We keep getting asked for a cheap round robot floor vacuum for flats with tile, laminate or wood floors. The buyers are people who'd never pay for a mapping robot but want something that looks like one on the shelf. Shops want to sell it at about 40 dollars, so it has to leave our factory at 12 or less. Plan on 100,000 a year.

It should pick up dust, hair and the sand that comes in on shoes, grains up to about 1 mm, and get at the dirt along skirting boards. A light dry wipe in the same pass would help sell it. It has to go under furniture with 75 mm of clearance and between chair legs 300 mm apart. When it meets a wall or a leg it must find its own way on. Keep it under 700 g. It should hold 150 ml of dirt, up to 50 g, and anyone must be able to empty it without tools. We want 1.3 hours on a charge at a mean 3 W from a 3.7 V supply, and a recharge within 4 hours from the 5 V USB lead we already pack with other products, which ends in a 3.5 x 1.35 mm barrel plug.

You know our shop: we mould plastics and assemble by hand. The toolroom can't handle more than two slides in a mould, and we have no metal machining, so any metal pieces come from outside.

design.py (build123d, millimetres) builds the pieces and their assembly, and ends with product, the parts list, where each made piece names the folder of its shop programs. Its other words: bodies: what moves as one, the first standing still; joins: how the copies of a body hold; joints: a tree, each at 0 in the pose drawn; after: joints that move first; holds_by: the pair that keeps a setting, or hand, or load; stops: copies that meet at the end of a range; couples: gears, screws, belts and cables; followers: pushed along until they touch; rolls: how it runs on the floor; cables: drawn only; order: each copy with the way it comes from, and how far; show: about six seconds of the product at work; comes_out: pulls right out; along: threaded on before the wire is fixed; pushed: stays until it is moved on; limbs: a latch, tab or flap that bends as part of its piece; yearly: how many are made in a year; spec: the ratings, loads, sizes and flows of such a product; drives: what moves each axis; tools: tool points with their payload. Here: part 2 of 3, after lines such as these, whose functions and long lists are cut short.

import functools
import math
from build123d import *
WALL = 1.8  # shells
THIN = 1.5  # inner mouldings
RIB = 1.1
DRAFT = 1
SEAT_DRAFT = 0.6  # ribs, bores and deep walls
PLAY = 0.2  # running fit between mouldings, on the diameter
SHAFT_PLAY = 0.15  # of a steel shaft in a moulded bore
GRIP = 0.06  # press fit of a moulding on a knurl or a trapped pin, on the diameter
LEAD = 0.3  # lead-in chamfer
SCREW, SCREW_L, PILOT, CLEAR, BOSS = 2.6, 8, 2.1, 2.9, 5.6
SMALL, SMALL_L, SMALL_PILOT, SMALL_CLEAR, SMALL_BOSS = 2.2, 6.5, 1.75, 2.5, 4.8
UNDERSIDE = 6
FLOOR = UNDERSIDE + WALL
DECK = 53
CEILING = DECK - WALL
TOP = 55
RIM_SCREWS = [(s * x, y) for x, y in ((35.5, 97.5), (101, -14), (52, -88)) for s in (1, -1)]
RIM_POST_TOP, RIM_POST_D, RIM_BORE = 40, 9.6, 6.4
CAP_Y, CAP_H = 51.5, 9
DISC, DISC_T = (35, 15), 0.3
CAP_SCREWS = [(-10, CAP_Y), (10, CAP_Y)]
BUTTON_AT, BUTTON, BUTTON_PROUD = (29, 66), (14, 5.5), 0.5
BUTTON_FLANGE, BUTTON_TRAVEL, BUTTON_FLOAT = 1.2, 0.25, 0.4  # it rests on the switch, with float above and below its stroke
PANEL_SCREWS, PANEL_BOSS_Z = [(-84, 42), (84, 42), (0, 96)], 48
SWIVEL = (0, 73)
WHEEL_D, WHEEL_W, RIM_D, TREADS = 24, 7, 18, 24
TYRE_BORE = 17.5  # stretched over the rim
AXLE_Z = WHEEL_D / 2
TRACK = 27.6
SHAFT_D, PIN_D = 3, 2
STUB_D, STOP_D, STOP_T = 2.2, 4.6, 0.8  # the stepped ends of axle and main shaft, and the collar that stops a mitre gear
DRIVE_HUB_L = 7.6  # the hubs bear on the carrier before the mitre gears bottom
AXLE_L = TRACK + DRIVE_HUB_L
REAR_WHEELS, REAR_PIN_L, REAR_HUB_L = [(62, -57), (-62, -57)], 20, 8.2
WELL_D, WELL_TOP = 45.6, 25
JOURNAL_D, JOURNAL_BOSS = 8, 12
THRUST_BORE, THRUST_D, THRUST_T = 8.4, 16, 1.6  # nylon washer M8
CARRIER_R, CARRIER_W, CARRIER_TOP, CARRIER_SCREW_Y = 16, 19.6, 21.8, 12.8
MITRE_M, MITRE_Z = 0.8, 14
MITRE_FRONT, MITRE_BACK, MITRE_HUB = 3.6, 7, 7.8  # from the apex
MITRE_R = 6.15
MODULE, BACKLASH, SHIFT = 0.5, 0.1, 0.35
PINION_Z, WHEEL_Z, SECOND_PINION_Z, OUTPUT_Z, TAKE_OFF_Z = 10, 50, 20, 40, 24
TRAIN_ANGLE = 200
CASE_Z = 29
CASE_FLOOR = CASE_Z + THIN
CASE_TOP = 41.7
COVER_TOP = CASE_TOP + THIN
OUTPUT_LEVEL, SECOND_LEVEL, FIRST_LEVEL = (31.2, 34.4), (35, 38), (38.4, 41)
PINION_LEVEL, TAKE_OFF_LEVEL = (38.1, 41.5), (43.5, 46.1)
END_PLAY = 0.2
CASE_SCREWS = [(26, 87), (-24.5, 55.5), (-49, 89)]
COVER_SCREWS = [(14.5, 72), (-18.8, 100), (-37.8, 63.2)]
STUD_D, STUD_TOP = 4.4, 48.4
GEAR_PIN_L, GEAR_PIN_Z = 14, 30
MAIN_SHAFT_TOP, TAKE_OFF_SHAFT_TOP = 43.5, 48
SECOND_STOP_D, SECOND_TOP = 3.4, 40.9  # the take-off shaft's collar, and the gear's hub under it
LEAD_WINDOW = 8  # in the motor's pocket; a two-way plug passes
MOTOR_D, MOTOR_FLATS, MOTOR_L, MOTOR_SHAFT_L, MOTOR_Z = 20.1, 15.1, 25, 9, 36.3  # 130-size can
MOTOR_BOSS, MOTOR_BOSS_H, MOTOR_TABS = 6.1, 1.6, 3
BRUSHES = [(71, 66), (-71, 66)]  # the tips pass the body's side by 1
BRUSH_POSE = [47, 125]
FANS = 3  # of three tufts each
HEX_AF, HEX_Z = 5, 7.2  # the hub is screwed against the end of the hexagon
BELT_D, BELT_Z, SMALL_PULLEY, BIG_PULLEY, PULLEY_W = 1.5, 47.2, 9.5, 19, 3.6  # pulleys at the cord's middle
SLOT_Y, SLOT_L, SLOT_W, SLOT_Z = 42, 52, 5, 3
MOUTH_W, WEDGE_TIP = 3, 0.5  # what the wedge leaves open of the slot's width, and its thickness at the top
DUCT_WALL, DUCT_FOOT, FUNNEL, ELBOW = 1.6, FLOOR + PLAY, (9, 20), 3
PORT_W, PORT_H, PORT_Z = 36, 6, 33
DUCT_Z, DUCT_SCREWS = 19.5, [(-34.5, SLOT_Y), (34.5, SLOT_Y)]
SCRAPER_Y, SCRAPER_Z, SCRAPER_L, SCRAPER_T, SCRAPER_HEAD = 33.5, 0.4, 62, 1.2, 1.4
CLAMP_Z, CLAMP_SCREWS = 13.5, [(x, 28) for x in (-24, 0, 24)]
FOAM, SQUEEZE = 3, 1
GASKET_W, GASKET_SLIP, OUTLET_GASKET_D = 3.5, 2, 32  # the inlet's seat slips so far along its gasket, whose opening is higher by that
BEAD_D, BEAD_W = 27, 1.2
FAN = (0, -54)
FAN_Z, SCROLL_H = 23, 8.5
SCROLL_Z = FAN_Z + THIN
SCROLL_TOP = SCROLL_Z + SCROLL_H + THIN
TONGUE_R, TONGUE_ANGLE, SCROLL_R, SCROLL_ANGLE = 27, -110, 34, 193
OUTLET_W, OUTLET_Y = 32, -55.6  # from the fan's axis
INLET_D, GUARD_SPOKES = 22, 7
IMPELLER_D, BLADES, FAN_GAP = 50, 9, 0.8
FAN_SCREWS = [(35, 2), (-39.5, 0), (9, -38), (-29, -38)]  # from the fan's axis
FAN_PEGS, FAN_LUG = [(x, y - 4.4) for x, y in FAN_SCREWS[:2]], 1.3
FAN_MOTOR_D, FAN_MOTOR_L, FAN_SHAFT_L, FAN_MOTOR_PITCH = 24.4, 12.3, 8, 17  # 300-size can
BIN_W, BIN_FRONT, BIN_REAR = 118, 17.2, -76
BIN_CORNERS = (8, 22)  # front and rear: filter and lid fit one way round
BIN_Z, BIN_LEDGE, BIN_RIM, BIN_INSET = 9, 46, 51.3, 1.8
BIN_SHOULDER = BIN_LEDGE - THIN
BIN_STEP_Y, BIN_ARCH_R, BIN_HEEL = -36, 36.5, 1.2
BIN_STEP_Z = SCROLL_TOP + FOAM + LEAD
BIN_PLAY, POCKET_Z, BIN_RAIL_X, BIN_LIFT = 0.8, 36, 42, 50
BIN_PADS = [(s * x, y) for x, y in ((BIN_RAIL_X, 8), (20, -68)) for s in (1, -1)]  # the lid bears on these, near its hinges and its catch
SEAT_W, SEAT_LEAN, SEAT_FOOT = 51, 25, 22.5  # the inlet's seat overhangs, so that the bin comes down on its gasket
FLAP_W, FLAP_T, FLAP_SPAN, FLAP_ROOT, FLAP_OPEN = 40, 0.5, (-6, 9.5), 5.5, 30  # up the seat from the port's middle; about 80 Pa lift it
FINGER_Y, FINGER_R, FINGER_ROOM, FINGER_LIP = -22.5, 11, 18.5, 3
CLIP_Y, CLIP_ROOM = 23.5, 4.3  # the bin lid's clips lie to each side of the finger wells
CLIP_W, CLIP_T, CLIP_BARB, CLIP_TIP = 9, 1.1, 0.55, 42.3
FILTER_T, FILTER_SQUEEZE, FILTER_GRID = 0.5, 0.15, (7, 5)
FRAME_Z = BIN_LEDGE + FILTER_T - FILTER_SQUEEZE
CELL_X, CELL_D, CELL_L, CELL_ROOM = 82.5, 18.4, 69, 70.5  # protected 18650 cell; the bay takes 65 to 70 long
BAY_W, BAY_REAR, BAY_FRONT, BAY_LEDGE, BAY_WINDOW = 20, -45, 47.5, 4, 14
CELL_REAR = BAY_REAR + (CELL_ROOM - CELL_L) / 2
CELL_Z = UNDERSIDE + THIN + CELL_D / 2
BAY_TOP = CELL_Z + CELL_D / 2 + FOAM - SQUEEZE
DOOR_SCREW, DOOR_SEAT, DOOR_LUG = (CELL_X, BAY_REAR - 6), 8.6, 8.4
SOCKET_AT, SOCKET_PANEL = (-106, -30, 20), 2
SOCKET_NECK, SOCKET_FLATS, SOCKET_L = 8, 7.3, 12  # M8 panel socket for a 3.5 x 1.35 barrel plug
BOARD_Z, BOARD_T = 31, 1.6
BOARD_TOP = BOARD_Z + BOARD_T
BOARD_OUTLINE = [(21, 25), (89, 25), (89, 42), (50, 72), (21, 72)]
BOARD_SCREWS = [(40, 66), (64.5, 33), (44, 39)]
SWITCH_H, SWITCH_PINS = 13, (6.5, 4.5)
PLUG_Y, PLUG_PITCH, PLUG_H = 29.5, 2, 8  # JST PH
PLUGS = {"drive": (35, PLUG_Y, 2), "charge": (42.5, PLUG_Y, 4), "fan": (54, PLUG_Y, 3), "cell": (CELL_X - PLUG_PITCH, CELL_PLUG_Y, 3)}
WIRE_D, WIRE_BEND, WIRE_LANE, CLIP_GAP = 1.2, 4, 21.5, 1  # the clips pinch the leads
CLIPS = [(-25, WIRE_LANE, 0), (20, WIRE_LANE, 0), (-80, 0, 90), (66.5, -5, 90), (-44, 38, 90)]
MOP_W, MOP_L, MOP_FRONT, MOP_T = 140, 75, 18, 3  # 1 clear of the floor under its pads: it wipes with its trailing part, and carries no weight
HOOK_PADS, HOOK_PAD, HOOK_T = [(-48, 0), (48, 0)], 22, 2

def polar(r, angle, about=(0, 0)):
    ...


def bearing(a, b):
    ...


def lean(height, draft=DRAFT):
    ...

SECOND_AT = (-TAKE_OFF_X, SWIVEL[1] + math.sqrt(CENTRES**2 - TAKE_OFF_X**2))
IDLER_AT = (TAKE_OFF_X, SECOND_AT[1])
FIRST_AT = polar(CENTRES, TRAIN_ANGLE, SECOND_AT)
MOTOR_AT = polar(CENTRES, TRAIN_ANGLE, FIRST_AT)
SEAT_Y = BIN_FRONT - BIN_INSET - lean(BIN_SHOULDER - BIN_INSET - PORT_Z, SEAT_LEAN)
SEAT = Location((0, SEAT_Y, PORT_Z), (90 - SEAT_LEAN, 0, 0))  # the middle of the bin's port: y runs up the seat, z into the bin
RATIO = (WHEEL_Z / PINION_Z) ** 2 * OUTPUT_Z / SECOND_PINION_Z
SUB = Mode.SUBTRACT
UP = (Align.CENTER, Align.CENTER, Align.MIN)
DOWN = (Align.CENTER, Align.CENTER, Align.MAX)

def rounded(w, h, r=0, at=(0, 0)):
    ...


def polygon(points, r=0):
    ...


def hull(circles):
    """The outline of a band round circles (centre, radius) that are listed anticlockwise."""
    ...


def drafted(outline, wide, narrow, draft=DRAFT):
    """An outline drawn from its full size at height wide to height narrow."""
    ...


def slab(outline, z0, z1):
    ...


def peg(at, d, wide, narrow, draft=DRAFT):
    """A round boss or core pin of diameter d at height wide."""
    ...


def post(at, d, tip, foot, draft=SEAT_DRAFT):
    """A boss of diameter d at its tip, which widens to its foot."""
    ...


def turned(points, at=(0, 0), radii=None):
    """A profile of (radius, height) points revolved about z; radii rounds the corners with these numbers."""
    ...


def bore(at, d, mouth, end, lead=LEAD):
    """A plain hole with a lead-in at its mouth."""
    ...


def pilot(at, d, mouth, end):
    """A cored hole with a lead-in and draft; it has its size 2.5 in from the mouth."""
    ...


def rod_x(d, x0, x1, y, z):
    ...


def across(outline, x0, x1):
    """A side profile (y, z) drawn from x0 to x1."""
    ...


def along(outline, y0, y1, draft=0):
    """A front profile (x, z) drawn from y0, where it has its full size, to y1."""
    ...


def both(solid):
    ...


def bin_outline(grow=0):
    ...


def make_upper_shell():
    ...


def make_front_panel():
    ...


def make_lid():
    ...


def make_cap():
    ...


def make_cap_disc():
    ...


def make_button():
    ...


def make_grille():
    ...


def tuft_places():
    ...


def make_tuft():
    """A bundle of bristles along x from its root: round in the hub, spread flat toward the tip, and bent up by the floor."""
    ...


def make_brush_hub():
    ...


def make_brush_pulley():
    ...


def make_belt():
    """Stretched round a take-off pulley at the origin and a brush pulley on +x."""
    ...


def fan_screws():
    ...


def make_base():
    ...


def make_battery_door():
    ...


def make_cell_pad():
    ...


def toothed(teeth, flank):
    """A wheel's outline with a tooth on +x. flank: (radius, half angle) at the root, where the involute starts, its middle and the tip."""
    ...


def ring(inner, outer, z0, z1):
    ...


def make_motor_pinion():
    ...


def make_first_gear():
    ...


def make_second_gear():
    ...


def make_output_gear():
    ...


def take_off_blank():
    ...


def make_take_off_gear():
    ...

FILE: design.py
def make_idler_gear():
    with BuildPart() as gear:
        add(take_off_blank())
        add(bore((0, 0), STUD_D + PLAY, TAKE_OFF_LEVEL[0], STUD_TOP), mode=SUB)
        add(peg((0, 0), 6.5, STUD_TOP - END_PLAY, BELT_Z + PULLEY_W / 2, 0), mode=SUB)
    return gear.part


def make_mitre_gear():
    """A straight bevel gear with spherical involute teeth; the apex of its cones is the origin."""
    cone, base = math.pi / 4, math.asin(math.sin(math.pi / 4) * math.cos(math.radians(20)))
    reach = MITRE_M * MITRE_Z / 2 / math.sin(cone)
    root, tip = cone - math.atan(1.25 * MITRE_M / reach), cone + math.atan(MITRE_M / reach)

    def involute(angle):
        angle = max(angle, base)
        return math.acos(min(math.cos(angle) / math.cos(base), 1)) / math.sin(base) - math.acos(min(math.tan(base) / math.tan(angle), 1))

    half = (math.pi * MITRE_M / 2 - BACKLASH) / (MITRE_M * MITRE_Z) + involute(cone)
    flank = [(math.tan(a), math.degrees(half - involute(a))) for a in (root, base, (base + tip) / 2, tip)]
    sections = [Pos(0, 0, z) * toothed(MITRE_Z, [(z * slope, angle) for slope, angle in flank]) for z in (MITRE_FRONT, MITRE_BACK)]
    with BuildPart() as gear:
        loft(sections, ruled=True)
        add(peg((0, 0), 2 * MITRE_R, MITRE_FRONT, MITRE_BACK, 0), mode=Mode.INTERSECT)
        add(peg((0, 0), 6, MITRE_BACK, MITRE_HUB, 0))
        add(bore((0, 0), SHAFT_D - GRIP, MITRE_FRONT, MITRE_HUB), mode=SUB)
    return gear.part


def shaft_profile(start, *steps):
    """(radius, height) points of a shaft that rises from start by steps of (diameter, height of its end); both ends are chamfered."""
    side = [(d / 2, z) for (d, end), low in zip(steps, [start] + [end for _, end in steps]) for z in (low, end)]
    (r0, z0), (r1, z1) = side[0], side[-1]
    return [(0, z0), (r0 - LEAD, z0), (r0, z0 + LEAD), *side[1:-1], (r1, z1 - LEAD), (r1 - LEAD, z1), (0, z1)]


# Each gear and wheel is pressed over a knurl up to a collar or shoulder, and passes no other knurl on its way
MAIN_SHAFT = shaft_profile(AXLE_Z + MITRE_FRONT - STOP_T, (STOP_D, AXLE_Z + MITRE_FRONT), (SHAFT_D, CASE_FLOOR + LEAD), (STUB_D, MAIN_SHAFT_TOP))
DRIVE_AXLE = shaft_profile(-AXLE_L / 2, (STUB_D, DRIVE_HUB_L - AXLE_L / 2), (SHAFT_D, MITRE_FRONT - STOP_T), (STOP_D, MITRE_FRONT),
                           (SHAFT_D, AXLE_L / 2 - DRIVE_HUB_L), (STUB_D, AXLE_L / 2))
TAKE_OFF_SHAFT = shaft_profile(CASE_Z, (PIN_D, SECOND_TOP), (SECOND_STOP_D, CASE_TOP - END_PLAY), (PIN_D, TAKE_OFF_SHAFT_TOP))


def shaft(profile):
    with BuildPart() as part:
        with BuildSketch(Plane.XZ):
            Polygon(*profile, align=None)
        revolve(axis=Axis.Z)
    return part.part


def make_main_shaft():
    return shaft(MAIN_SHAFT)


def make_drive_axle():
    """About z, with the origin in its middle."""
    return shaft(DRIVE_AXLE)


def make_take_off_shaft():
    return shaft(TAKE_OFF_SHAFT)


def case_outline(grow=0):
    """The room of the gears."""
    big = MODULE * WHEEL_Z / 2 + 1.3
    return hull([(SWIVEL, MODULE * OUTPUT_Z / 2 + 1.5 + grow), (SECOND_AT, big + grow), (FIRST_AT, big + grow), (MOTOR_AT, MOTOR_D / 2 + 0.7 + grow)])


def motor_outline(grow=0, at=(0, 0), angle=90):
    with BuildSketch() as sketch, Locations(at):
        Circle(MOTOR_D / 2 + grow)
        Rectangle(MOTOR_D + 5, MOTOR_FLATS + 2 * grow, rotation=angle, mode=Mode.INTERSECT)
    return sketch.face()


def ears(places, r, z0, z1):
    """Screw lugs that reach out from the gearbox."""
    return [slab(hull([(at, r), (min((SWIVEL, SECOND_AT, FIRST_AT, MOTOR_AT), key=lambda c: math.dist(c, at)), r + 3)]), z0, z1) for at in places]


def lead_way():
    """Opens the floor and the outer side of the motor's pocket, so that the motor goes in with its leads and plug on."""
    (x, y), back = MOTOR_AT, MOTOR_Z - MOTOR_L
    return [slab(rounded(MOTOR_FLATS, 2 * MOTOR_D / 3 + 3, 1, (x + (MOTOR_BOSS - MOTOR_FLATS) / 2 + 0.3, y)), back - THIN, back),
            drafted(rounded(4, LEAD_WINDOW, 0, (x - MOTOR_FLATS / 2 - 1, y)), back, back + LEAD_WINDOW)]


def make_gearbox_case():
    back, seat = MOTOR_Z - MOTOR_L, SECOND_LEVEL[0] - 0.4
    with BuildPart() as case:
        add([drafted(case_outline(WALL), CASE_Z, CASE_TOP, SEAT_DRAFT), *ears(CASE_SCREWS, 3.6, CASE_Z, CASE_FLOOR)])
        add([post(at, SMALL_BOSS, CASE_TOP, CASE_Z) for at in COVER_SCREWS])
        add(drafted(case_outline(), CASE_TOP, CASE_FLOOR, SEAT_DRAFT), mode=SUB)
        # motor pocket, with room for the rear bearing and the terminals
        add(drafted(motor_outline(THIN + 0.1, MOTOR_AT), CASE_Z, back - THIN, SEAT_DRAFT))
        add(drafted(motor_outline(0.2, MOTOR_AT), CASE_FLOOR, back, SEAT_DRAFT), mode=SUB)
        ribs = [(0, MOTOR_D / 2 + 0.66), (0, -MOTOR_D / 2 - 0.66), *[(s * (MOTOR_FLATS / 2 + 0.66), 0) for s in (1, -1)]]
        add([peg((MOTOR_AT[0] + x, MOTOR_AT[1] + y), 1.4, CASE_FLOOR - 0.5, back, 0) for x, y in ribs])  # crush ribs keep the pinion in mesh
        add(lead_way(), mode=SUB)
        # bearings, and the ring that centres the case on the wheel well; the floor lies clear of the output gear, so that the swivel has end play
        add([peg(SECOND_AT, 6, CASE_FLOOR, CASE_FLOOR + LEAD, 0), post(FIRST_AT, 4.4, seat, CASE_FLOOR, DRAFT)])
        add(Pos(*SWIVEL) * ring(JOURNAL_BOSS + PLAY, JOURNAL_BOSS + 3, CASE_Z - 1.5, CASE_Z))
        add([bore(SWIVEL, SHAFT_D + PLAY, CASE_Z, CASE_FLOOR), bore(SECOND_AT, PIN_D + SHAFT_PLAY, CASE_FLOOR + LEAD, CASE_Z)], mode=SUB)
        add(bore(FIRST_AT, PIN_D - GRIP, seat, GEAR_PIN_Z), mode=SUB)
        add([pilot(at, SMALL_PILOT, CASE_TOP, CASE_FLOOR) for at in COVER_SCREWS] + [peg(at, CLEAR, CASE_Z, CASE_FLOOR, 0) for at in CASE_SCREWS], mode=SUB)
    return case.part


def make_gearbox_cover():
    thrust, pin_top = TAKE_OFF_LEVEL[0], GEAR_PIN_Z + GEAR_PIN_L + END_PLAY
    with BuildPart() as cover:
        add([slab(case_outline(WALL - 0.1), CASE_TOP, COVER_TOP), *ears(COVER_SCREWS, 2.7, CASE_TOP, COVER_TOP)])
        add(slab(case_outline(-0.1), CASE_TOP - 0.6, CASE_TOP).cut(slab(case_outline(-0.1 - RIB), CASE_TOP - 0.6, CASE_TOP)))  # locating lip
        add(peg(FIRST_AT, MODULE * WHEEL_Z + 9, CASE_TOP - 0.6, CASE_TOP, 0), mode=SUB)  # it ends well short of the first gear
        add([post((MOTOR_AT[0] - 2, MOTOR_AT[1] + y), 2.6, MOTOR_Z, CASE_TOP) for y in (-6.3, 6.3)])  # hold the motor down
        add([peg(IDLER_AT, 7, COVER_TOP, thrust, 0), peg(SECOND_AT, 4.6, COVER_TOP, thrust - 0.1, 0), post(IDLER_AT, STUD_D - 0.1, STUD_TOP, thrust)])
        add(post(FIRST_AT, 4.6, pin_top + RIB, COVER_TOP))  # shuts the gear pin in
        add([bore(SWIVEL, STUB_D + SHAFT_PLAY, CASE_TOP, COVER_TOP), bore(SECOND_AT, PIN_D + SHAFT_PLAY, CASE_TOP, thrust)], mode=SUB)
        add(bore(FIRST_AT, PIN_D + 0.1, CASE_TOP, pin_top), mode=SUB)
        add([peg(MOTOR_AT, PIN_D + 1, CASE_TOP, COVER_TOP, 0), pilot(IDLER_AT, SMALL_PILOT, STUD_TOP, CASE_TOP)], mode=SUB)
        add([peg(at, SMALL_CLEAR, CASE_TOP, COVER_TOP, 0) for at in COVER_SCREWS], mode=SUB)
    return cover.part


# ---- Wheel carrier and wheels


def carrier_outline(grow=0):
    with BuildSketch() as sketch:
        Circle(CARRIER_R + grow)
        Rectangle(CARRIER_W + 2 * grow, 3 * CARRIER_R, mode=Mode.INTERSECT)
    return sketch.face()


CARRIER_SCREWS = [(0, -CARRIER_SCREW_Y), (0, CARRIER_SCREW_Y)]


def make_carrier():
    ceiling, shoulder = CARRIER_TOP - WALL, WELL_TOP - THRUST_T
    with BuildPart() as carrier:
        add(drafted(carrier_outline(), AXLE_Z, CARRIER_TOP))
        fillet(carrier.edges().group_by(Axis.Z)[-1], 1.5)
        add(drafted(carrier_outline(-WALL + 0.05), AXLE_Z, ceiling, SEAT_DRAFT), mode=SUB)
        add([post(at, SMALL_BOSS + 0.2, AXLE_Z, ceiling, DRAFT) for at in CARRIER_SCREWS])
        add([peg((0, 0), THRUST_D - 3, CARRIER_TOP, shoulder, 0), peg((0, 0), JOURNAL_D, shoulder, CASE_Z - END_PLAY, SEAT_DRAFT)])
        chamfer(carrier.edges().group_by(Axis.Z)[-1], LEAD)
        add([pilot(at, SMALL_PILOT, AXLE_Z, ceiling) for at in CARRIER_SCREWS], mode=SUB)
        add([pilot((0, 0), SHAFT_D + PLAY + 0.05, ceiling, CASE_Z), rod_x(SHAFT_D + PLAY, -CARRIER_W, CARRIER_W, 0, AXLE_Z)], mode=SUB)
    return carrier.part


def barrel(r, half):
    """The lower half of a drum round the axle, with drafted ends."""
    drum = Pos(0, 0, AXLE_Z) * Rot(0, 90, 0) * turned([(0, -half), (r, lean(r) - half), (r, half - lean(r)), (0, half)], radii={1: r - MITRE_R, 2: r - MITRE_R})
    return drum.split(Plane.XY.offset(AXLE_Z), Keep.BOTTOM)


def make_carrier_cover():
    with BuildPart() as cover:
        add([slab(carrier_outline(), AXLE_Z - THIN, AXLE_Z), barrel(MITRE_R + 0.4 + THIN, CARRIER_W / 2 - 0.1)])
        add(barrel(MITRE_R + 0.4, CARRIER_W / 2 - WALL + 0.1), mode=SUB)
        add([slab(rounded(3, 1.6, 0.4, (x, y)), AXLE_Z, AXLE_Z + THIN) for x in (-6.3, 6.3) for y in (-10.4, 10.4)])  # locate it in the carrier
        add([rod_x(SHAFT_D + PLAY, -CARRIER_W, CARRIER_W, 0, AXLE_Z)] + [peg(at, SMALL_CLEAR, AXLE_Z - THIN, AXLE_Z, 0) for at in CARRIER_SCREWS], mode=SUB)
    return cover.part


def wheel(hole, hub_l):
    """About z, with the origin in its middle. A ridge on the rim keeps the tyre."""
    half, rim, web = WHEEL_W / 2, RIM_D / 2, THIN / 2
    side = [(hole / 2, hub_l / 2 - 0.2), (hole / 2 + 0.2, hub_l / 2), (3, hub_l / 2), (3.1, web),
            (rim - 1.5, web), (rim - 1.4, half), (rim - LEAD, half), (rim, half - LEAD), (rim, 1), (rim + 0.4, 0.6)]
    with BuildPart() as part:
        with BuildSketch(Plane.XZ):
            Polygon(*[(r, -z) for r, z in side], *side[::-1], align=None)
        revolve(axis=Axis.Z)
    return part.part


def make_drive_wheel():
    return wheel(STUB_D - GRIP, DRIVE_HUB_L)


def make_rear_wheel():
    return wheel(PIN_D + PLAY, REAR_HUB_L)


def make_tyre():
    half, bead, tread = WHEEL_W / 2, TYRE_BORE / 2, WHEEL_D / 2
    side = [(bead + 0.4, 0.6), (bead, 1), (bead, half), (tread - 1.2, half), (tread - 0.3, half - 0.9), (tread, 1)]
    with BuildPart() as tyre:
        with BuildSketch(Plane.XZ):
            Polygon(*[(r, -z) for r, z in side], *side[::-1], align=None)
        revolve(axis=Axis.Z)
        for way in (1, -1):  # two staggered rows of grooves
            with BuildSketch(Plane.XY.offset(way * 0.5)), PolarLocations(tread, TREADS, way * 90 / TREADS):
                Rectangle(1.6, 1)
            extrude(amount=way * half, mode=SUB)
    return tyre.part


# ---- Air path: duct, scraper, bin, filter and fan


def slot_outline(grow=0):
    return rounded(SLOT_L + 2 * grow, SLOT_W + 2 * grow, 1.5 + grow, (0, SLOT_Y))


def port_outline():
    """The passage from the duct into the bin, seen from the front."""
    return rounded(PORT_W, PORT_H, 2, (0, PORT_Z))


def behind_seat(ahead):
    """All that lies behind the plane of the bin's inlet seat, with that plane moved ahead by a distance."""
    return SEAT * slab(rounded(BIN_W, BIN_W), -ahead, BIN_W)


def funnel(grow, foot):
    """The duct seen from the front: it narrows from the slot to the port's width."""
    (low, high), mouth, throat = (z + grow / 3 for z in FUNNEL), SLOT_L / 2 + grow, PORT_W / 2 + grow
    side = [(mouth, foot), (mouth - lean(low - foot), low), (throat, high), (throat - lean(BIN_LEDGE - high, SEAT_DRAFT), BIN_LEDGE)]
    return along(polygon(side + [(-x, z) for x, z in side[::-1]]), 0, 2 * SLOT_Y)


def duct_bores():
    """The riser, drawn downward, and the spout, drawn rearward."""
    front, top = SLOT_Y + SLOT_W / 2, PORT_Z + PORT_H / 2
    elbow = across(polygon([(0, 0), (front + 1, 0), (front + 1, top - ELBOW - 1), (front - ELBOW, top), (0, top)]), -SLOT_L, SLOT_L)
    riser = drafted(slot_outline(), SLOT_Z, BIN_LEDGE, SEAT_DRAFT) & funnel(0, SLOT_Z - 5) & elbow
    return riser, along(port_outline(), SEAT_Y - PORT_H, SLOT_Y - 1, SEAT_DRAFT)


SPOUT_Z = PORT_Z - PORT_H / 2 - DUCT_WALL


def duct_cups(grow):
    """They sit over the base's posts."""
    return [post(at, BOSS + 0.4 + 2 * grow, DUCT_Z + grow, DUCT_FOOT) for at in DUCT_SCREWS]


def flange_reliefs():
    """Core the gasket's flange out from below, to each side of the spout."""
    beside = rounded(2 * GASKET_W, 2 * (BIN_FRONT + 2), 0, (PORT_W / 2 + DUCT_WALL + GASKET_W, 0))
    return both(drafted(beside, SPOUT_Z - 3, BIN_LEDGE, SEAT_DRAFT).cut(behind_seat(FOAM - SQUEEZE + WALL)))


def make_suction_duct():
    rear, front = (SLOT_Y + s * (SLOT_W / 2 + DUCT_WALL) for s in (-1, 1))
    top, face, elbow = PORT_Z + PORT_H / 2 + DUCT_WALL, FOAM - SQUEEZE, ELBOW + 0.7
    side = polygon([(rear, DUCT_FOOT), (front, DUCT_FOOT), (front - lean(top - DUCT_FOOT, SEAT_DRAFT), top - elbow), (front - elbow, top),
                    (0, top), (0, SPOUT_Z), (rear - lean(SPOUT_Z - DUCT_FOOT, SEAT_DRAFT), SPOUT_Z)])
    flange = rounded(PORT_W + 2 * GASKET_W + 1, BIN_FRONT + 1, 0, (0, (BIN_FRONT + 1) / 2))
    with BuildPart() as duct:
        add(across(side, -SLOT_L, SLOT_L) & funnel(DUCT_WALL, DUCT_FOOT))
        add(drafted(slot_outline(DUCT_WALL), DUCT_FOOT, SLOT_Z, SEAT_DRAFT))
        # the sloping face for the gasket
        add([drafted(flange, SPOUT_Z, top + 2.2), drafted(flange, SPOUT_Z, SPOUT_Z - 2.5) & behind_seat(face + WALL)])
        add(behind_seat(face), mode=SUB)
        add([slab(rounded(2 * DUCT_SCREWS[1][0], SLOT_W + 2, 0, (0, SLOT_Y)), DUCT_FOOT, DUCT_FOOT + THIN), *duct_cups(THIN)])
        add([*duct_bores(), *flange_reliefs(), *duct_cups(0), *[peg(at, CLEAR, DUCT_Z, DUCT_Z + THIN, 0) for at in DUCT_SCREWS]], mode=SUB)
    return duct.part


def make_mouth_wedge():
    """Glued to the riser's front wall: it narrows the mouth, and thins out as the riser's width shrinks."""
    (low, high), front, gap = FUNNEL, SLOT_Y + SLOT_W / 2, PLAY / 2
    inner, tip = front - SLOT_W + MOUTH_W, front - lean(high - SLOT_Z, SEAT_DRAFT) - WEDGE_TIP
    side = polygon([(inner, SLOT_Z - 1), (front + 1, SLOT_Z - 1), (front + 1, high), (tip, high), (inner, low)])
    with BuildPart() as wedge:
        add(Pos(0, gap) * drafted(slot_outline(-gap), SLOT_Z, BIN_LEDGE, SEAT_DRAFT) & funnel(-gap, SLOT_Z - 5) & across(side, -SLOT_L, SLOT_L))
    return wedge.part


def scraper_section():
    """A blade that hangs from a flat head, as (y, z) points."""
    side = [(0.4, SCRAPER_Z), (SCRAPER_T / 2, UNDERSIDE), (SCRAPER_T / 2, FLOOR), (2, FLOOR), (2, FLOOR + SCRAPER_HEAD)]
    return side + [(-y, z) for y, z in side[::-1]]


def make_scraper():
    with BuildPart() as scraper:
        with BuildSketch(Plane.YZ):
            Polygon(*scraper_section(), align=None)
        extrude(amount=SCRAPER_L / 2, both=True)
    return scraper.part


def make_scraper_clamp():
    rear, front = CLAMP_SCREWS[0][1] - 3, SCRAPER_Y + 1.5
    with BuildPart() as clamp:
        add(slab(rounded(SCRAPER_L, front - rear, 2, (0, (front + rear) / 2)), CLAMP_Z, CLAMP_Z + THIN))
        add(drafted(rounded(SCRAPER_L - 3, THIN, 0, (0, SCRAPER_Y)), CLAMP_Z, FLOOR + SCRAPER_HEAD - 0.2))
        add([peg(at, SMALL_CLEAR, CLAMP_Z, CLAMP_Z + THIN, 0) for at in CLAMP_SCREWS], mode=SUB)
    return clamp.part


def make_inlet_gasket():
    height = PORT_H + 1 + GASKET_SLIP
    with BuildPart() as gasket:
        with BuildSketch(), Locations((0, GASKET_SLIP / 2)):
            RectangleRounded(PORT_W + 2 * GASKET_W, height + 2 * GASKET_W, 2 + GASKET_W)
            RectangleRounded(PORT_W, height, 2, mode=SUB)
        extrude(amount=FOAM)
    return gasket.part


def make_outlet_gasket():
    with BuildPart() as gasket:
        with BuildSketch():
            Circle(OUTLET_GASKET_D / 2)
            Circle(INLET_D / 2, mode=SUB)
        extrude(amount=FOAM)
    return gasket.part


def bin_step(grow, foot):
    """The room under the bin's rear part, where the fan lies."""
    with BuildSketch() as sketch:
        with Locations((0, BIN_STEP_Y + grow - 30)):
            Rectangle(BIN_W + 20, 60)
        with Locations(FAN):
            Circle(BIN_ARCH_R + grow)
    return drafted(sketch.face(), foot, BIN_STEP_Z + grow)


def inlet_bay(grow):
    """The room under the bin's overhanging inlet seat, where the duct ends."""
    back = SEAT_Y - lean(PORT_Z - SEAT_FOOT, SEAT_LEAN) - grow
    outline = rounded(SEAT_W + 2 * grow, 20, 0, (0, back + 10))
    return drafted(outline, BIN_Z, BIN_SHOULDER).cut(behind_seat(-grow))


def clip_places():
    return [(BIN_W / 2, FINGER_Y + s * CLIP_Y) for s in (1, -1)]


def bin_skin():
    shoulder = bin_outline(-lean(BIN_RIM - BIN_SHOULDER))
    heel = polygon([(BIN_STEP_Y - BIN_HEEL, BIN_Z), (BIN_STEP_Y + BIN_HEEL, BIN_Z), (BIN_STEP_Y - BIN_HEEL, BIN_Z + 3 * BIN_HEEL)])
    with BuildPart() as skin:
        add(drafted(bin_outline(-BIN_INSET), BIN_SHOULDER, BIN_Z))
        fillet(skin.edges().group_by(Axis.Z)[0], 2.5)
        # the rim: its bevel centres it in the pocket, and leaves flats for the lid's clips
        bevel = drafted(shoulder, BIN_SHOULDER, BIN_SHOULDER - BIN_INSET - 0.5, 45)
        flats = [solid for at in clip_places() for solid in both(slab(rounded(3 * BIN_INSET, CLIP_W + 1, 0, at), BIN_Z, BIN_SHOULDER))]
        add([drafted(bin_outline(), BIN_RIM, BIN_SHOULDER), bevel.cut(*flats)])
        add(both(slab(rounded(2 * FINGER_LIP, 2 * FINGER_R - 4, 1.5, (BIN_W / 2, FINGER_Y)), BIN_RIM - THIN, BIN_RIM)))  # lips for the fingers
        add([bin_step(0, BIN_Z), inlet_bay(0), across(heel, -BIN_W, BIN_W)], mode=SUB)
    return skin.part


def bin_room():
    with BuildPart() as room:
        add(drafted(bin_outline(-BIN_INSET - THIN), BIN_LEDGE, BIN_Z + THIN))
        fillet(room.edges().group_by(Axis.Z)[0], 1)
        add([bin_step(THIN, BIN_Z), inlet_bay(THIN)], mode=SUB)
        add(drafted(bin_outline(-THIN + 0.2), BIN_RIM, BIN_LEDGE, SEAT_DRAFT))
    return room.part


def bin_port():
    return along(port_outline(), BIN_FRONT + BIN_CORNERS[1], SEAT_Y - PORT_H)


def make_bin():
    with BuildPart() as tub:
        add(bin_skin())
        add(bin_room(), mode=SUB)
        add(post(FAN, INLET_D + 2 * THIN, BIN_LEDGE, BIN_STEP_Z + 0.5))  # takes the clean air down to the fan
        add(Pos(*FAN) * ring(BEAD_D - BEAD_W, BEAD_D + BEAD_W, SCROLL_TOP + FOAM - SQUEEZE, BIN_STEP_Z))  # sinks into the outlet gasket
        add([peg(FAN, INLET_D, BIN_STEP_Z, BIN_LEDGE), bin_port()], mode=SUB)
    return tub.part


def make_inlet_flap():
    """Bonded to the inside of the seat above its root; it lies on the port until the air lifts it."""
    with BuildPart() as flap:
        with BuildSketch(), Locations((0, sum(FLAP_SPAN) / 2)):
            RectangleRounded(FLAP_W, FLAP_SPAN[1] - FLAP_SPAN[0], 1.5)
        extrude(amount=FLAP_T)
    return flap.part


def make_filter():
    with BuildPart() as cloth:
        with BuildSketch():
            add(bin_outline(-THIN))
            with Locations(FAN):
                Circle(INLET_D / 2, mode=SUB)
        extrude(amount=FILTER_T)
    return cloth.part


def make_filter_frame():
    (columns, rows), border = FILTER_GRID, 3.5
    w, h = ((size - 2 * (THIN + border) + THIN) / n for size, n in ((BIN_W, columns), (BIN_FRONT - BIN_REAR, rows)))
    with BuildPart() as frame:
        with BuildSketch(Plane.XY.offset(FRAME_Z)):
            add(bin_outline(-THIN))
            add(bin_outline(-THIN - border), mode=SUB)
            with Locations((0, (BIN_FRONT + BIN_REAR) / 2)):
                with GridLocations(w, 1, columns - 1, 1):
                    Rectangle(THIN, rows * h + 1)
                with GridLocations(1, h, 1, rows - 1):
                    Rectangle(columns * w + 1, THIN)
            with Locations(FAN):
                Circle(INLET_D / 2 + 3)
                Circle(INLET_D / 2, mode=SUB)
        extrude(amount=THIN)
        add(drafted(rounded(w, RIB, 0, (0, (BIN_FRONT + BIN_REAR + h) / 2)), FRAME_Z + THIN, BIN_RIM - 0.5))  # to lift it by
    return frame.part


def clip_windows():
    """Over the barbs of the bin lid's clips."""
    return [solid for x, y in clip_places() for solid in both(drafted(rounded(1.1, CLIP_W - 3, 0, (x - 0.15, y)), BIN_RIM + THIN, BIN_SHOULDER, SEAT_DRAFT))]

def make_bin_lid():
    lip, frame_top = 0.1 - THIN, FRAME_Z + THIN
    barb = polygon([(0.6, BIN_SHOULDER), (-CLIP_BARB, BIN_SHOULDER), (-CLIP_BARB, BIN_SHOULDER - 0.4), (0.6, CLIP_TIP)])
    clip = [slab(rounded(2 * (CLIP_T + 0.15), CLIP_W), BIN_RIM, BIN_RIM + THIN),
            drafted(rounded(CLIP_T, CLIP_W, 0, (0.15 + CLIP_T / 2, 0)), BIN_RIM, CLIP_TIP, SEAT_DRAFT), along(barb, 1.7 - CLIP_W / 2, CLIP_W / 2 - 1.7)]
    with BuildPart() as lid:
        add(slab(bin_outline(0.2), BIN_RIM, BIN_RIM + THIN))
        add(drafted(bin_outline(lip), BIN_RIM, frame_top, SEAT_DRAFT).cut(drafted(bin_outline(lip - RIB), frame_top, BIN_RIM)))  # presses the filter on the ledge
        add([post(polar(INLET_D / 2 + 1.5, angle, FAN), 2, frame_top, BIN_RIM) for angle in range(45, 360, 90)])  # and these on the outlet
        add([peg(at, 5, BIN_RIM + THIN, DECK, 0) for at in BIN_PADS])
        add([solid for at in clip_places() for part in clip for solid in both(Pos(*at) * part)])
        add(clip_windows(), mode=SUB)
    return lid.part


def scroll_outline(grow=0):
    """The air's way round the impeller and out to the rear, about the fan's axis; grown, the outside of its wall."""
    def spiral(angle):
        return polar(TONGUE_R + (SCROLL_R - TONGUE_R) * (angle - TONGUE_ANGLE) / (SCROLL_ANGLE - TONGUE_ANGLE) + grow, angle)

    start = TONGUE_ANGLE + 4 * grow
    points = [spiral(start + (SCROLL_ANGLE - start) * k / 8) for k in range(9)]
    nose = [] if grow else [polar(TONGUE_R + THIN, TONGUE_ANGLE)]
    with BuildSketch() as sketch:
        with BuildLine():
            for k in range(0, 8, 2):
                ThreePointArc(*points[k:k + 3])
            Polyline(points[8], (-OUTLET_W / 2 - grow, OUTLET_Y), (OUTLET_W / 2 + 1.1 * grow, OUTLET_Y), *nose, points[0])
        make_face()
    return sketch.face()


def fan_lugs(z0, z1):
    rear = [hull([((x, y), 3.4), ((x - math.copysign(8, x), y), 4.5)]) for x, y in FAN_SCREWS[2:]]
    pegged = [rounded(14, 10.4, 3, (x - math.copysign(3.6, x), y - 1.8)) for x, y in FAN_SCREWS[:2]]
    return [slab(outline, z0, z1) for outline in rear + pegged]


def make_fan_plate():
    with BuildPart() as plate:
        add([slab(scroll_outline(THIN), FAN_Z, SCROLL_Z), *fan_lugs(FAN_Z, SCROLL_Z)])
        add([peg(at, 1.8, SCROLL_Z, SCROLL_Z + THIN, 0) for at in FAN_PEGS])
        add([bore((0, 0), 6.2, FAN_Z, SCROLL_Z)] + [peg((0, s * FAN_MOTOR_PITCH / 2), 2.2, FAN_Z, SCROLL_Z, 0) for s in (1, -1)], mode=SUB)
        add([peg(at, CLEAR, FAN_Z, SCROLL_Z, 0) for at in FAN_SCREWS], mode=SUB)
    return plate.part


def scroll_room():
    mouth = rounded(OUTLET_W - 1, 3, 0, (0, OUTLET_Y))
    return [drafted(outline, SCROLL_Z, SCROLL_TOP - THIN) for outline in (scroll_outline(), mouth)]


def blade(r0, r1, trail, thick):
    """An arc from radius r0 on +x to r1, which trails clockwise by an angle."""
    spine = [(r0, 0), ((r0 + r1) / 2, -0.42 * trail), (r1, -trail)]
    with BuildSketch() as sketch:
        with BuildLine():
            path = ThreePointArc(*[polar(r, angle) for r, angle in spine])
        SlotArc(path, thick)
    return sketch.face()


def make_fan_scroll():
    with BuildPart() as scroll:
        add(drafted(scroll_outline(THIN), SCROLL_Z, SCROLL_TOP))
        add(fan_lugs(SCROLL_Z, SCROLL_Z + FAN_LUG))
        add([*scroll_room(), peg((0, 0), INLET_D, SCROLL_TOP - THIN, SCROLL_TOP, 0)], mode=SUB)
        spoke = slab(blade(2, INLET_D / 2 + 0.6, -50, RIB), SCROLL_TOP - THIN, SCROLL_TOP)
        add([peg((0, 0), 6, SCROLL_TOP - THIN, SCROLL_TOP, 0)] + [Rot(0, 0, k * 360 / GUARD_SPOKES) * spoke for k in range(GUARD_SPOKES)])  # finger guard
        add([peg(at, d, SCROLL_Z, SCROLL_Z + THIN, 0) for places, d in ((FAN_SCREWS, CLEAR), (FAN_PEGS, 2)) for at in places], mode=SUB)
    return scroll.part


def make_impeller():
    low, tip, top = SCROLL_Z + FAN_GAP, IMPELLER_D / 2, SCROLL_TOP - THIN - FAN_GAP
    raised, nose, eye = low + 1.5, FAN_Z + FAN_SHAFT_L, INLET_D / 2
    under = [(2.7, low), (2.8, raised), (eye, raised), (eye + 3, low)]  # clears the motor's screws
    with BuildPart() as impeller:
        add(turned([(0, low), (tip, low), (tip, low + RIB), (eye + 3.3, low + RIB), (eye + 0.3, raised + RIB), (3, raised + RIB), (2.4, nose), (0, nose)]))
        vane = drafted(blade(eye, tip - 0.8, 42, RIB + 0.2), low + 0.5, top)
        add([Rot(0, 0, k * 360 / BLADES) * vane for k in range(BLADES)])
        add([turned(under), bore((0, 0), PIN_D - GRIP, low, nose)], mode=SUB)
    return impeller.part


# ---- Mop and board


def make_mop_cloth():
    with BuildPart() as cloth:
        with BuildSketch() as outline:
            with BuildLine():
                Polyline((-MOP_W / 2, MOP_FRONT - 25), (-MOP_W / 2, MOP_FRONT), (MOP_W / 2, MOP_FRONT), (MOP_W / 2, MOP_FRONT - 25))
                ThreePointArc((MOP_W / 2, MOP_FRONT - 25), (0, MOP_FRONT - MOP_L), (-MOP_W / 2, MOP_FRONT - 25))
            make_face()
            fillet(outline.vertices(), 6)
        extrude(amount=MOP_T)
    return cloth.part


def plug_pins(name):
    x, y, ways = PLUGS[name]
    return [(x + k * PLUG_PITCH, y) for k in range(ways)]


def make_board():
    """Its underside lies on z = 0."""
    with BuildPart() as board:
        with BuildSketch():
            Polygon(*BOARD_OUTLINE, align=None)
            with Locations(*BOARD_SCREWS):
                Circle(CLEAR / 2, mode=SUB)
            with Locations(BUTTON_AT), GridLocations(*SWITCH_PINS, 2, 2):
                Circle(0.55, mode=SUB)
            with Locations(*[pin for name in PLUGS for pin in plug_pins(name)]):
                Circle(0.375, mode=SUB)
        extrude(amount=BOARD_T)
    return board.part


# ---- Bought pieces, each with its seat at the origin


def screw(d, length, head_d, head_h, point):
    """A pan-head screw with a cross recess."""
    tip = 0.1 * d if point > d / 2 else d / 2 - point
    with BuildPart() as part:
        add(turned([(0, -length), (tip, -length), (d / 2, point - length), (d / 2, 0), (head_d / 2, 0), (head_d / 2, head_h), (0, head_h)], radii={5: 0.45 * head_h}))
        with Locations((0, 0, head_h)), PolarLocations(0, 2, angular_range=180):
            Box(0.55 * head_d, 0.12 * head_d, head_h, mode=SUB)
    return part.part


def make_screw():
    return screw(SCREW, SCREW_L, 1.9 * SCREW, 0.83 * SCREW, 0.8 * SCREW)


def make_small_screw():
    return screw(SMALL, SMALL_L, 1.9 * SMALL, 0.83 * SMALL, 0.8 * SMALL)


def make_motor_screw():
    return screw(2, 4, 4, 1.6, 0.25)


def make_idler_washer():
    return ring(2.7, 6, 0, 0.5)


def make_thrust_washer():
    return ring(THRUST_BORE, THRUST_D, 0, THRUST_T)


def make_gear_pin():
    return shaft(shaft_profile(0, (PIN_D, GEAR_PIN_L)))


def make_wheel_pin():
    return shaft(shaft_profile(0, (PIN_D, REAR_PIN_L)))


def motor(outline, length, cap, boss, boss_h, tabs, tab_x):
    """A brushed motor's can with its end cap and terminals, below z = 0."""
    with BuildPart() as can:
        add(slab(outline(0), cap - length, 0))
        fillet(can.faces().sort_by(Axis.Z)[-1].edges(), 0.9)
        add([slab(outline(-0.5), -length, cap - length), peg((0, 0), boss, 0, boss_h, 0), peg((0, 0), boss, -length, -length - tabs / 2, 0)])
        add([slab(rounded(0.4, 2, 0, (s * tab_x, 0)), -length - tabs, -length) for s in (1, -1)])
        add(peg((0, 0), PIN_D + 0.04, boss_h, -2.6, 0), mode=SUB)
    return can.part


def motor_shaft(length):
    with BuildPart() as part:  # its knurl is drawn plain
        add(peg((0, 0), PIN_D, -2.5, length, 0))
        chamfer(part.edges().group_by(Axis.Z)[-1], 0.2)
    return part.part


def make_drive_motor():
    return motor(lambda grow: motor_outline(grow, angle=0), MOTOR_L, 5, MOTOR_BOSS, MOTOR_BOSS_H, MOTOR_TABS, MOTOR_D / 3)


def make_drive_motor_shaft():
    return motor_shaft(MOTOR_SHAFT_L)


def make_fan_motor():
    with BuildPart() as can:
        add(motor(lambda grow: Face(Wire.make_circle(FAN_MOTOR_D / 2 + grow)), FAN_MOTOR_L, 2.5, 6, 1.2, 2.5, FAN_MOTOR_D / 3))
        add([peg((s * FAN_MOTOR_PITCH / 2, 0), 2, 0, -4, 0) for s in (1, -1)], mode=SUB)
    return can.part


def make_fan_motor_shaft():
    return motor_shaft(FAN_SHAFT_L)


def make_cell():
    with BuildPart() as cell:
        Cylinder(CELL_D / 2, CELL_L, align=UP)
        fillet(cell.edges().filter_by(GeomType.CIRCLE), 0.8)
    return cell.part


def make_hook_pad():
    return slab(rounded(HOOK_PAD, HOOK_PAD, 1), 0, HOOK_T)


def make_socket():
    """For a 3.5 x 1.35 barrel plug, which enters from +z."""
    with BuildPart() as socket:
        Cylinder(SOCKET_NECK / 2, SOCKET_L, align=DOWN)
        Box(SOCKET_NECK, SOCKET_FLATS, 2 * SOCKET_L, mode=Mode.INTERSECT)
        Cylinder(5.1, 1.5, align=UP)
        chamfer(socket.edges().group_by(Axis.Z)[-1], 0.5)
        add(peg((0, 0), 3.9, 1.5, -7.5, 0), mode=SUB)
    return socket.part


def make_socket_contacts():
    """The centre pin and three solder tags."""
    with BuildPart() as metal:
        add(peg((0, 0), 1.3, -7.5, 0.5, 0))
        fillet(metal.edges().group_by(Axis.Z)[-1], 0.4)
        with Locations((0, 0, -SOCKET_L)), GridLocations(1, 2.6, 1, 3):
            Box(1.6, 0.3, 5, align=DOWN)
        with Locations(Location((0, 0, -SOCKET_L - 3.25), (90, 0, 0))):
            Cylinder(0.45, 8, mode=SUB)
    return metal.part


def make_socket_nut():
    with BuildPart() as nut:
        with BuildSketch(Plane.XY.offset(-SOCKET_PANEL)):
            RegularPolygon(5, 6, major_radius=False, rotation=30)
            Circle(SOCKET_NECK / 2 + 0.02, mode=SUB)
        extrude(amount=-2)
    return nut.part


def make_switch():
    with BuildPart() as switch:
        Box(6, 6, 3.5, align=UP)
        add(peg((0, 0), 3.7, 3.5, 2.7 - BUTTON_TRAVEL, 0), mode=SUB)
        with Locations((0, 0, 1.3)), GridLocations(*SWITCH_PINS, 2, 2):
            Box(0.6, 0.7, 4.8, align=DOWN)
    return switch.part


def make_switch_plunger():
    with BuildPart() as plunger:
        add(peg((0, 0), 3.5, 2.7, SWITCH_H, 0))
        chamfer(plunger.edges().group_by(Axis.Z)[-1], 0.15)
    return plunger.part


def header(ways):
    """A JST PH header with pin 1 at the origin."""
    span = (ways - 1) * PLUG_PITCH
    with BuildPart() as part:
        with Locations((span / 2, -0.55)):
            Box(span + 3.9, 4.5, 6, align=UP)
        with Locations((span / 2, -0.55, 1.5)):
            Box(span + 2.9, 3.5, 6, align=UP, mode=SUB)
        with Locations((span / 2, 1.5, 1.5)):
            Box(1.2, 1, 6, align=UP, mode=SUB)  # keyway
        with Locations((span / 2, 0)), GridLocations(PLUG_PITCH, 1, ways, 1):
            Box(0.5, 0.5, 3.4, align=DOWN)
    return part.part


def plug(ways):
    span = (ways - 1) * PLUG_PITCH
    with BuildPart() as part:
        with Locations((span / 2, -0.55, 1.5)):
            Box(span + 2.9, 3.53, PLUG_H - 1.5, align=UP)  # a friction fit in the header
        with Locations((span / 2, -0.55, PLUG_H)):
            Box(span + 3.8, 4.4, 1, align=DOWN)
        with Locations((span / 2, 1.3, 1.5)):
            Box(1, 0.7, PLUG_H - 1.5, align=UP)  # key
    return part.part


def make_header_2():
    return header(2)


def make_header_3():
    return header(3)


def make_header_4():
    return header(4)


def make_plug_2():
    return plug(2)


def make_plug_3():
    return plug(3)


def make_plug_4():
    return plug(4)


# ---- Places


def meshing(phase, teeth, other_teeth, toward):
    """The angle at which a gear meshes with one that stands at phase; toward is the way from that one to it."""
    return toward + 180 + 180 / other_teeth - (phase - toward) * teeth / other_teeth


SECOND_PHASE = meshing(0, OUTPUT_Z, SECOND_PINION_Z, bearing(SWIVEL, SECOND_AT))
FIRST_PHASE = meshing(SECOND_PHASE, WHEEL_Z, PINION_Z, TRAIN_ANGLE)
PINION_PHASE = meshing(FIRST_PHASE, WHEEL_Z, PINION_Z, TRAIN_ANGLE)
IDLER_PHASE = meshing(0, TAKE_OFF_Z, TAKE_OFF_Z, 0)
MOP_TAIL = MOP_FRONT - MOP_L
MOP_SAG = bearing((MOP_TAIL, MOP_T), (HOOK_PADS[0][1] - HOOK_PAD / 2, UNDERSIDE - HOOK_T))  # the limp cloth is drawn flat, from its pads down to the floor


def on(at, z=0, angle=0):
    return Location((*at, z), (0, 0, angle))


def under(at, z):
    """The place of a screw that is driven from below."""
    return Location((*at, z), (180, 0, 0))


def lying(x, y, z=AXLE_Z):
    """The place of a piece whose z runs along +x."""
    return Location((x, y, z), (0, 90, 0))


if __name__ == "__main__":
    big, small, motor_screw = make_screw(), make_small_screw(), make_motor_screw()
    mitre, drive_wheel, rear_wheel, tyre, wheel_pin = make_mitre_gear(), make_drive_wheel(), make_rear_wheel(), make_tyre(), make_wheel_pin()
    pulley, hub, tuft, belt, hook_pad = make_brush_pulley(), make_brush_hub(), make_tuft(), make_belt(), make_hook_pad()
    home = Location()
    brushes = [on(at, 0, angle) for at, angle in zip(BRUSHES, BRUSH_POSE)]
    drive_wheels = [lying(s * TRACK / 2, SWIVEL[1]) for s in (1, -1)]
    plugs = [under((x, y), BOARD_Z) if name == "cell" else on((x, y), BOARD_TOP) for name, (x, y, ways) in PLUGS.items()]
    socket_place = Location(SOCKET_AT, (0, -90, 0))
    assembly = Compound(children=[
        home * make_base(),  # Base-1
        home * make_upper_shell(),  # Upper shell-1
        home * make_front_panel(),  # Front panel-1
        home * make_lid(),  # Lid-1
        on((0, CAP_Y)) * make_cap(),  # Cap-1
        on((0, CAP_Y), TOP + CAP_H - DISC_T) * make_cap_disc(),  # Cap disc-1
        on(BUTTON_AT) * make_button(),  # Button-1
        home * make_grille(),  # Exhaust grille-1
        *[under(at, RIM_POST_TOP - WALL) * big for at in RIM_SCREWS],  # Rim screw
        *[under(at, CEILING) * big for at in CAP_SCREWS],  # Cap screw
        *[under(at, PANEL_BOSS_Z - THIN) * small for at in PANEL_SCREWS],  # Panel screw
        home * make_gearbox_case(),  # Gearbox case-1
        home * make_gearbox_cover(),  # Gearbox cover-1
        *[on(at, CASE_FLOOR) * big for at in CASE_SCREWS],  # Case screw
        *[on(at, COVER_TOP) * small for at in COVER_SCREWS],  # Cover screw
        on(MOTOR_AT, MOTOR_Z, 90) * make_drive_motor(),  # Drive motor-1
        on(MOTOR_AT, MOTOR_Z) * make_drive_motor_shaft(),  # Drive motor shaft-1
        on(MOTOR_AT, 0, PINION_PHASE) * make_motor_pinion(),  # Motor pinion-1
        on(FIRST_AT, GEAR_PIN_Z) * make_gear_pin(),  # Gear pin-1
        on(FIRST_AT, 0, FIRST_PHASE) * make_first_gear(),  # First gear-1
        on(SECOND_AT, 0, SECOND_PHASE) * make_second_gear(),  # Second gear-1
        on(SECOND_AT) * make_take_off_shaft(),  # Take-off shaft-1
        on(SECOND_AT) * make_take_off_gear(),  # Take-off gear-1
        on(IDLER_AT, 0, IDLER_PHASE) * make_idler_gear(),  # Idler gear-1
        on(IDLER_AT, STUD_TOP) * make_idler_washer(),  # Idler washer-1
        on(IDLER_AT, STUD_TOP + 0.5) * small,  # Idler screw-1
        on(SWIVEL) * make_output_gear(),  # Output gear-1
        on(SWIVEL) * make_main_shaft(),  # Main shaft-1
        on(SWIVEL, AXLE_Z) * mitre,  # Mitre gear-1
        lying(*SWIVEL) * Rot(0, 0, 180 / MITRE_Z) * mitre,  # Mitre gear-2
        on(SWIVEL) * make_carrier(),  # Carrier-1
        on(SWIVEL) * make_carrier_cover(),  # Carrier cover-1
        *[on(SWIVEL) * under(at, AXLE_Z - THIN) * small for at in CARRIER_SCREWS],  # Carrier screw
        on(SWIVEL, WELL_TOP - THRUST_T) * make_thrust_washer(),  # Thrust washer-1
        lying(*SWIVEL) * make_drive_axle(),  # Drive axle-1
        *[place * drive_wheel for place in drive_wheels],  # Drive wheel
        *[lying(*at) * rear_wheel for at in REAR_WHEELS],  # Rear wheel
        *[place * tyre for place in drive_wheels + [lying(*at) for at in REAR_WHEELS]],  # Tyre
        *[lying(x - REAR_PIN_L / 2, y) * wheel_pin for x, y in REAR_WHEELS],  # Wheel pin
        *[place * pulley for place in brushes],  # Brush pulley
        *[place * hub for place in brushes],  # Brush hub
        *[under(at, HEX_Z - THIN) * small for at in BRUSHES],  # Brush screw
        *[place * root * tuft for place in brushes for root in tuft_places()],  # Tuft
        *[on(at, BELT_Z, bearing(at, brush)) * belt for at, brush in zip((IDLER_AT, SECOND_AT), BRUSHES)],  # Belt
        home * make_suction_duct(),  # Suction duct-1
        home * make_mouth_wedge(),  # Mouth wedge-1
        *[on(at, DUCT_Z + THIN) * big for at in DUCT_SCREWS],  # Duct screw
        SEAT * Pos(0, 0, SQUEEZE - FOAM) * make_inlet_gasket(),  # Inlet gasket-1
        on((0, SCRAPER_Y)) * make_scraper(),  # Scraper-1
        home * make_scraper_clamp(),  # Scraper clamp-1
        *[on(at, CLAMP_Z + THIN) * small for at in CLAMP_SCREWS],  # Clamp screw
        on(FAN) * make_fan_plate(),  # Fan plate-1
        on(FAN) * make_fan_scroll(),  # Fan scroll-1
        on(FAN) * make_impeller(),  # Impeller-1
        on(FAN, FAN_Z, 90) * make_fan_motor(),  # Fan motor-1
        on(FAN, FAN_Z) * make_fan_motor_shaft(),  # Fan motor shaft-1
        *[on(polar(FAN_MOTOR_PITCH / 2, angle, FAN), SCROLL_Z) * motor_screw for angle in (90, 270)],  # Motor screw
        *[on(at, SCROLL_Z + FAN_LUG) * big for at in fan_screws()],  # Fan screw
        on(FAN, SCROLL_TOP) * make_outlet_gasket(),  # Outlet gasket-1
        home * make_bin(),  # Bin-1
        SEAT * Pos(0, 0, THIN) * make_inlet_flap(),  # Inlet flap-1
        on((0, 0), FRAME_Z - FILTER_T) * make_filter(),  # Filter-1
        home * make_filter_frame(),  # Filter frame-1
        home * make_bin_lid(),  # Bin lid-1
        Location((CELL_X, CELL_REAR, CELL_Z), (-90, 0, 0)) * make_cell(),  # Cell-1
        on((CELL_X, CELL_REAR + CELL_L / 2), BAY_TOP - FOAM) * make_cell_pad(),  # Cell pad-1
        home * make_battery_door(),  # Battery door-1
        under(DOOR_SCREW, DOOR_SEAT) * big,  # Door screw-1
        socket_place * make_socket(),  # Charging socket-1
        socket_place * make_socket_contacts(),  # Socket contacts-1
        socket_place * make_socket_nut(),  # Socket nut-1
        on((0, 0), BOARD_Z) * make_board(),  # Control board-1
        *[on(at, BOARD_TOP) * big for at in BOARD_SCREWS],  # Board screw
        on(BUTTON_AT, BOARD_TOP) * make_switch(),  # Switch-1
        on(BUTTON_AT, BOARD_TOP) * make_switch_plunger(),  # Switch plunger-1
        plugs[0] * make_header_2(),  # Header-1
        plugs[0] * make_plug_2(),  # Plug-1
        plugs[1] * make_header_4(),  # Charge header-1
        plugs[1] * make_plug_4(),  # Charge plug-1
        plugs[2] * make_header_3(),  # Fan header-1
        plugs[2] * make_plug_3(),  # Fan plug-1
        plugs[3] * make_header_3(),  # Cell header-1
        plugs[3] * make_plug_3(),  # Cell plug-1
        *[on(at, UNDERSIDE - HOOK_T) * hook_pad for at in HOOK_PADS],  # Hook pad
        Pos(0, MOP_TAIL) * Rot(MOP_SAG, 0, 0) * Pos(0, -MOP_TAIL) * make_mop_cloth(),  # Mop cloth-1
    ])


# ---- The product


def made(folder, material, finish, **more):
    return {"folder": folder, "material": material, "finish": finish, **more}


def bought(name, material, finish, grams, **more):
    return {"bought": name, "material": material, "finish": finish, "grams": grams, **more}


def copies(name, last, first=1):
    return [f"{name}-{k}" for k in range(first, last + 1)]


def hinge(name, parent, at, axis, **more):
    return {"name": name, "type": "hinge", "on": parent, "moves": name, "at": list(at), "axis": axis, **more}


def put(names, way=None, travel=None, **more):
    step = {"put": [names] if isinstance(names, str) else names, **more}
    return {**step, "from": way, "travel": travel} if way else step


def wire(colour, *corners):
    """A 26 AWG lead along straight runs, with a round bend at each corner."""
    points = [Vector(*corner) for corner in corners]
    ways = [(b - a).normalized() for a, b in zip(points, points[1:])]
    through = [(points[0], ways[0])]
    for corner, before, after in zip(points[1:], ways, ways[1:]):
        back = WIRE_BEND * math.tan(math.radians(before.get_angle(after)) / 2)
        through += [(corner - before * back, before), (corner + after * back, after)]
    through.append((points[-1], ways[-1]))
    through = [b for a, b in zip([None] + through, through) if a is None or (b[0] - a[0]).length > 0.05]
    return {"d": WIRE_D, "finish": f"{colour} plastic", "through": [["frame", [round(v, 2) for v in point], [round(v, 3) for v in way]] for point, way in through]}


def to_plug(name, pin, z):
    """From the lane behind the board up and over into a plug."""
    x, crest = plug_pins(name)[pin][0], BOARD_TOP + PLUG_H + WIRE_BEND
    return (x, WIRE_LANE, z), (x, WIRE_LANE, crest), (x, PLUG_Y, crest), (x, PLUG_Y, BOARD_TOP + PLUG_H)


def level(k):
    """Leads lie one on another in the clips."""
    return FLOOR + 1 + k * (WIRE_D + 0.1)


def leads():
    socket_x, socket_y, socket_z = SOCKET_AT
    behind, beside = FAN[1] + FAN_MOTOR_D / 3, BIN_STEP_Y - 2.7  # the fan's leads pass behind the bin's stop, then ahead of the wheel's hood
    out = []
    for k, colour in enumerate(("red", "black")):
        side = 2 * k - 1
        tab, lane = MOTOR_AT[1] + side * MOTOR_D / 3, CLIPS[4][0]
        out.append(wire(colour, (MOTOR_AT[0] - 1, tab, level(0)), (lane - 1.5 * k, tab, level(0)), (lane - 1.5 * k, 62, level(0)),
                        (lane, 48, level(3 - k)), (lane, WIRE_LANE, level(3 - k)), *to_plug("drive", k, level(3 - k))))
        tag, lane = socket_y + 2.6 * k, CLIPS[2][0]
        out.append(wire(colour, (socket_x + SOCKET_L + 5, tag, socket_z), (lane, tag, socket_z), (lane, -20 - 2 * k, socket_z),
                        (lane, -8 - 2 * k, level(1 - k)), (lane, WIRE_LANE, level(1 - k)), *to_plug("charge", k, level(1 - k))))
        tab, lane = FAN[1] - side * FAN_MOTOR_D / 3, CLIPS[3][0]
        out.append(wire(colour, (1, tab, level(0)), (10, tab, level(0)), (26, behind, level(k)), (BIN_RAIL_X + 5, behind, level(k)), (BIN_RAIL_X + 12, beside, level(k)),
                        (lane, beside, level(k)), (lane, WIRE_LANE, level(k)), *to_plug("fan", k, level(k))))
    # The cell's leads, 110 long, leave its rear end and loop ahead of the plug: the cell can lie beside the open bay.
    for colour, (x, y), angle in zip(("red", "black", "white"), plug_pins("cell"), (128, 60, 52)):
        (side, z), loop, low = polar((CELL_D + WIRE_D) / 2, angle, (CELL_X, CELL_Z)), BAY_FRONT - 3, CELL_Z - 4
        out.append(wire(colour, (side, CELL_REAR + 3, z), (side, loop, z), (side, loop, low), (x, y, low), (x, y, BOARD_Z - PLUG_H)))
    return out


WHITE, BLACK, GREY, NATURAL = "#ececec plastic", "black plastic", "#8c9096 plastic", "white plastic"
BIG_SCREW, SMALL_SCREW = {"bought": f"TAPPING {SCREW}x{SCREW_L}"}, {"bought": f"TAPPING {SMALL}x{SMALL_L}"}
DRIVE_MOTOR = "small brushed DC motor 130, 3.7 V, 10000 rpm, knurled shaft"
FAN_MOTOR = "flat brushed DC motor 300, 3.7 V, 12000 rpm, 2 W, knurled shaft"
SOCKET = "DC barrel socket, panel 3.5 x 1.35, M8, 12 V 1 A"
SWITCH = "tactile switch 6 x 6 x 13, through-hole, 1.6 N"
X, Y, Z, BELOW = [1, 0, 0], [0, 1, 0], [0, 0, 1], [0, 0, -1]
TUFTS = 3 * FANS
BRUSH_TUFTS = [copies("Tuft", TUFTS), copies("Tuft", 2 * TUFTS, TUFTS + 1)]
WHEEL_RPM = 8000 / RATIO
HEADERS, TOP_PLUGS = ["Header-1", "Charge header-1", "Fan header-1"], ["Plug-1", "Charge plug-1", "Fan plug-1"]

product = {
    "name": "Round robot floor vacuum",
    "yearly": 100000,
    "pieces": {
        "Base": made("base", "ABS", WHITE),
        "Upper shell": made("upper_shell", "ABS", WHITE),
        "Front panel": made("front_panel", "ABS", WHITE),
        "Lid": made("lid", "ABS", WHITE),
        "Cap": made("cap", "ABS", WHITE),
        "Cap disc": made("cap_disc", "PET", "aluminium"),
        "Button": made("button", "PC", "#cfd0d2 plastic"),
        "Exhaust grille": made("grille", "ABS", WHITE),
        "Battery door": made("battery_door", "ABS", WHITE),
        "Gearbox case": made("gearbox_case", "acetal (POM)", BLACK),
        "Gearbox cover": made("gearbox_cover", "acetal (POM)", BLACK),
        "Motor pinion": made("motor_pinion", "acetal (POM)", NATURAL),
        "First gear": made("first_gear", "PA6", NATURAL),
        "Second gear": made("second_gear", "acetal (POM)", NATURAL),
        "Output gear": made("output_gear", "PA6", NATURAL),
        "Take-off gear": made("take_off_gear", "acetal (POM)", NATURAL),
        "Idler gear": made("idler_gear", "PA6", NATURAL),
        "Mitre gear": made("mitre_gear", "acetal (POM)", NATURAL),
        "Main shaft": made("main_shaft", "cold-heading steel C10C", "nickel"),
        "Drive axle": made("drive_axle", "cold-heading steel C10C", "nickel"),
        "Take-off shaft": made("take_off_shaft", "cold-heading steel C10C", "nickel"),
        "Carrier": made("carrier", "acetal (POM)", BLACK),
        "Carrier cover": made("carrier_cover", "acetal (POM)", BLACK),
        "Drive wheel": made("drive_wheel", "PP", BLACK),
        "Rear wheel": made("rear_wheel", "PP", BLACK),
        "Tyre": made("tyre", "TPE", "black rubber"),
        "Brush pulley": made("brush_pulley", "acetal (POM)", NATURAL),
        "Brush hub": made("brush_hub", "PP", BLACK),
        "Suction duct": made("suction_duct", "ABS", GREY),
        "Mouth wedge": made("mouth_wedge", "ABS", GREY),
        "Scraper": made("scraper", "TPE", "grey rubber"),
        "Scraper clamp": made("scraper_clamp", "ABS", BLACK),
        "Inlet gasket": made("inlet_gasket", "foam", "black foam"),
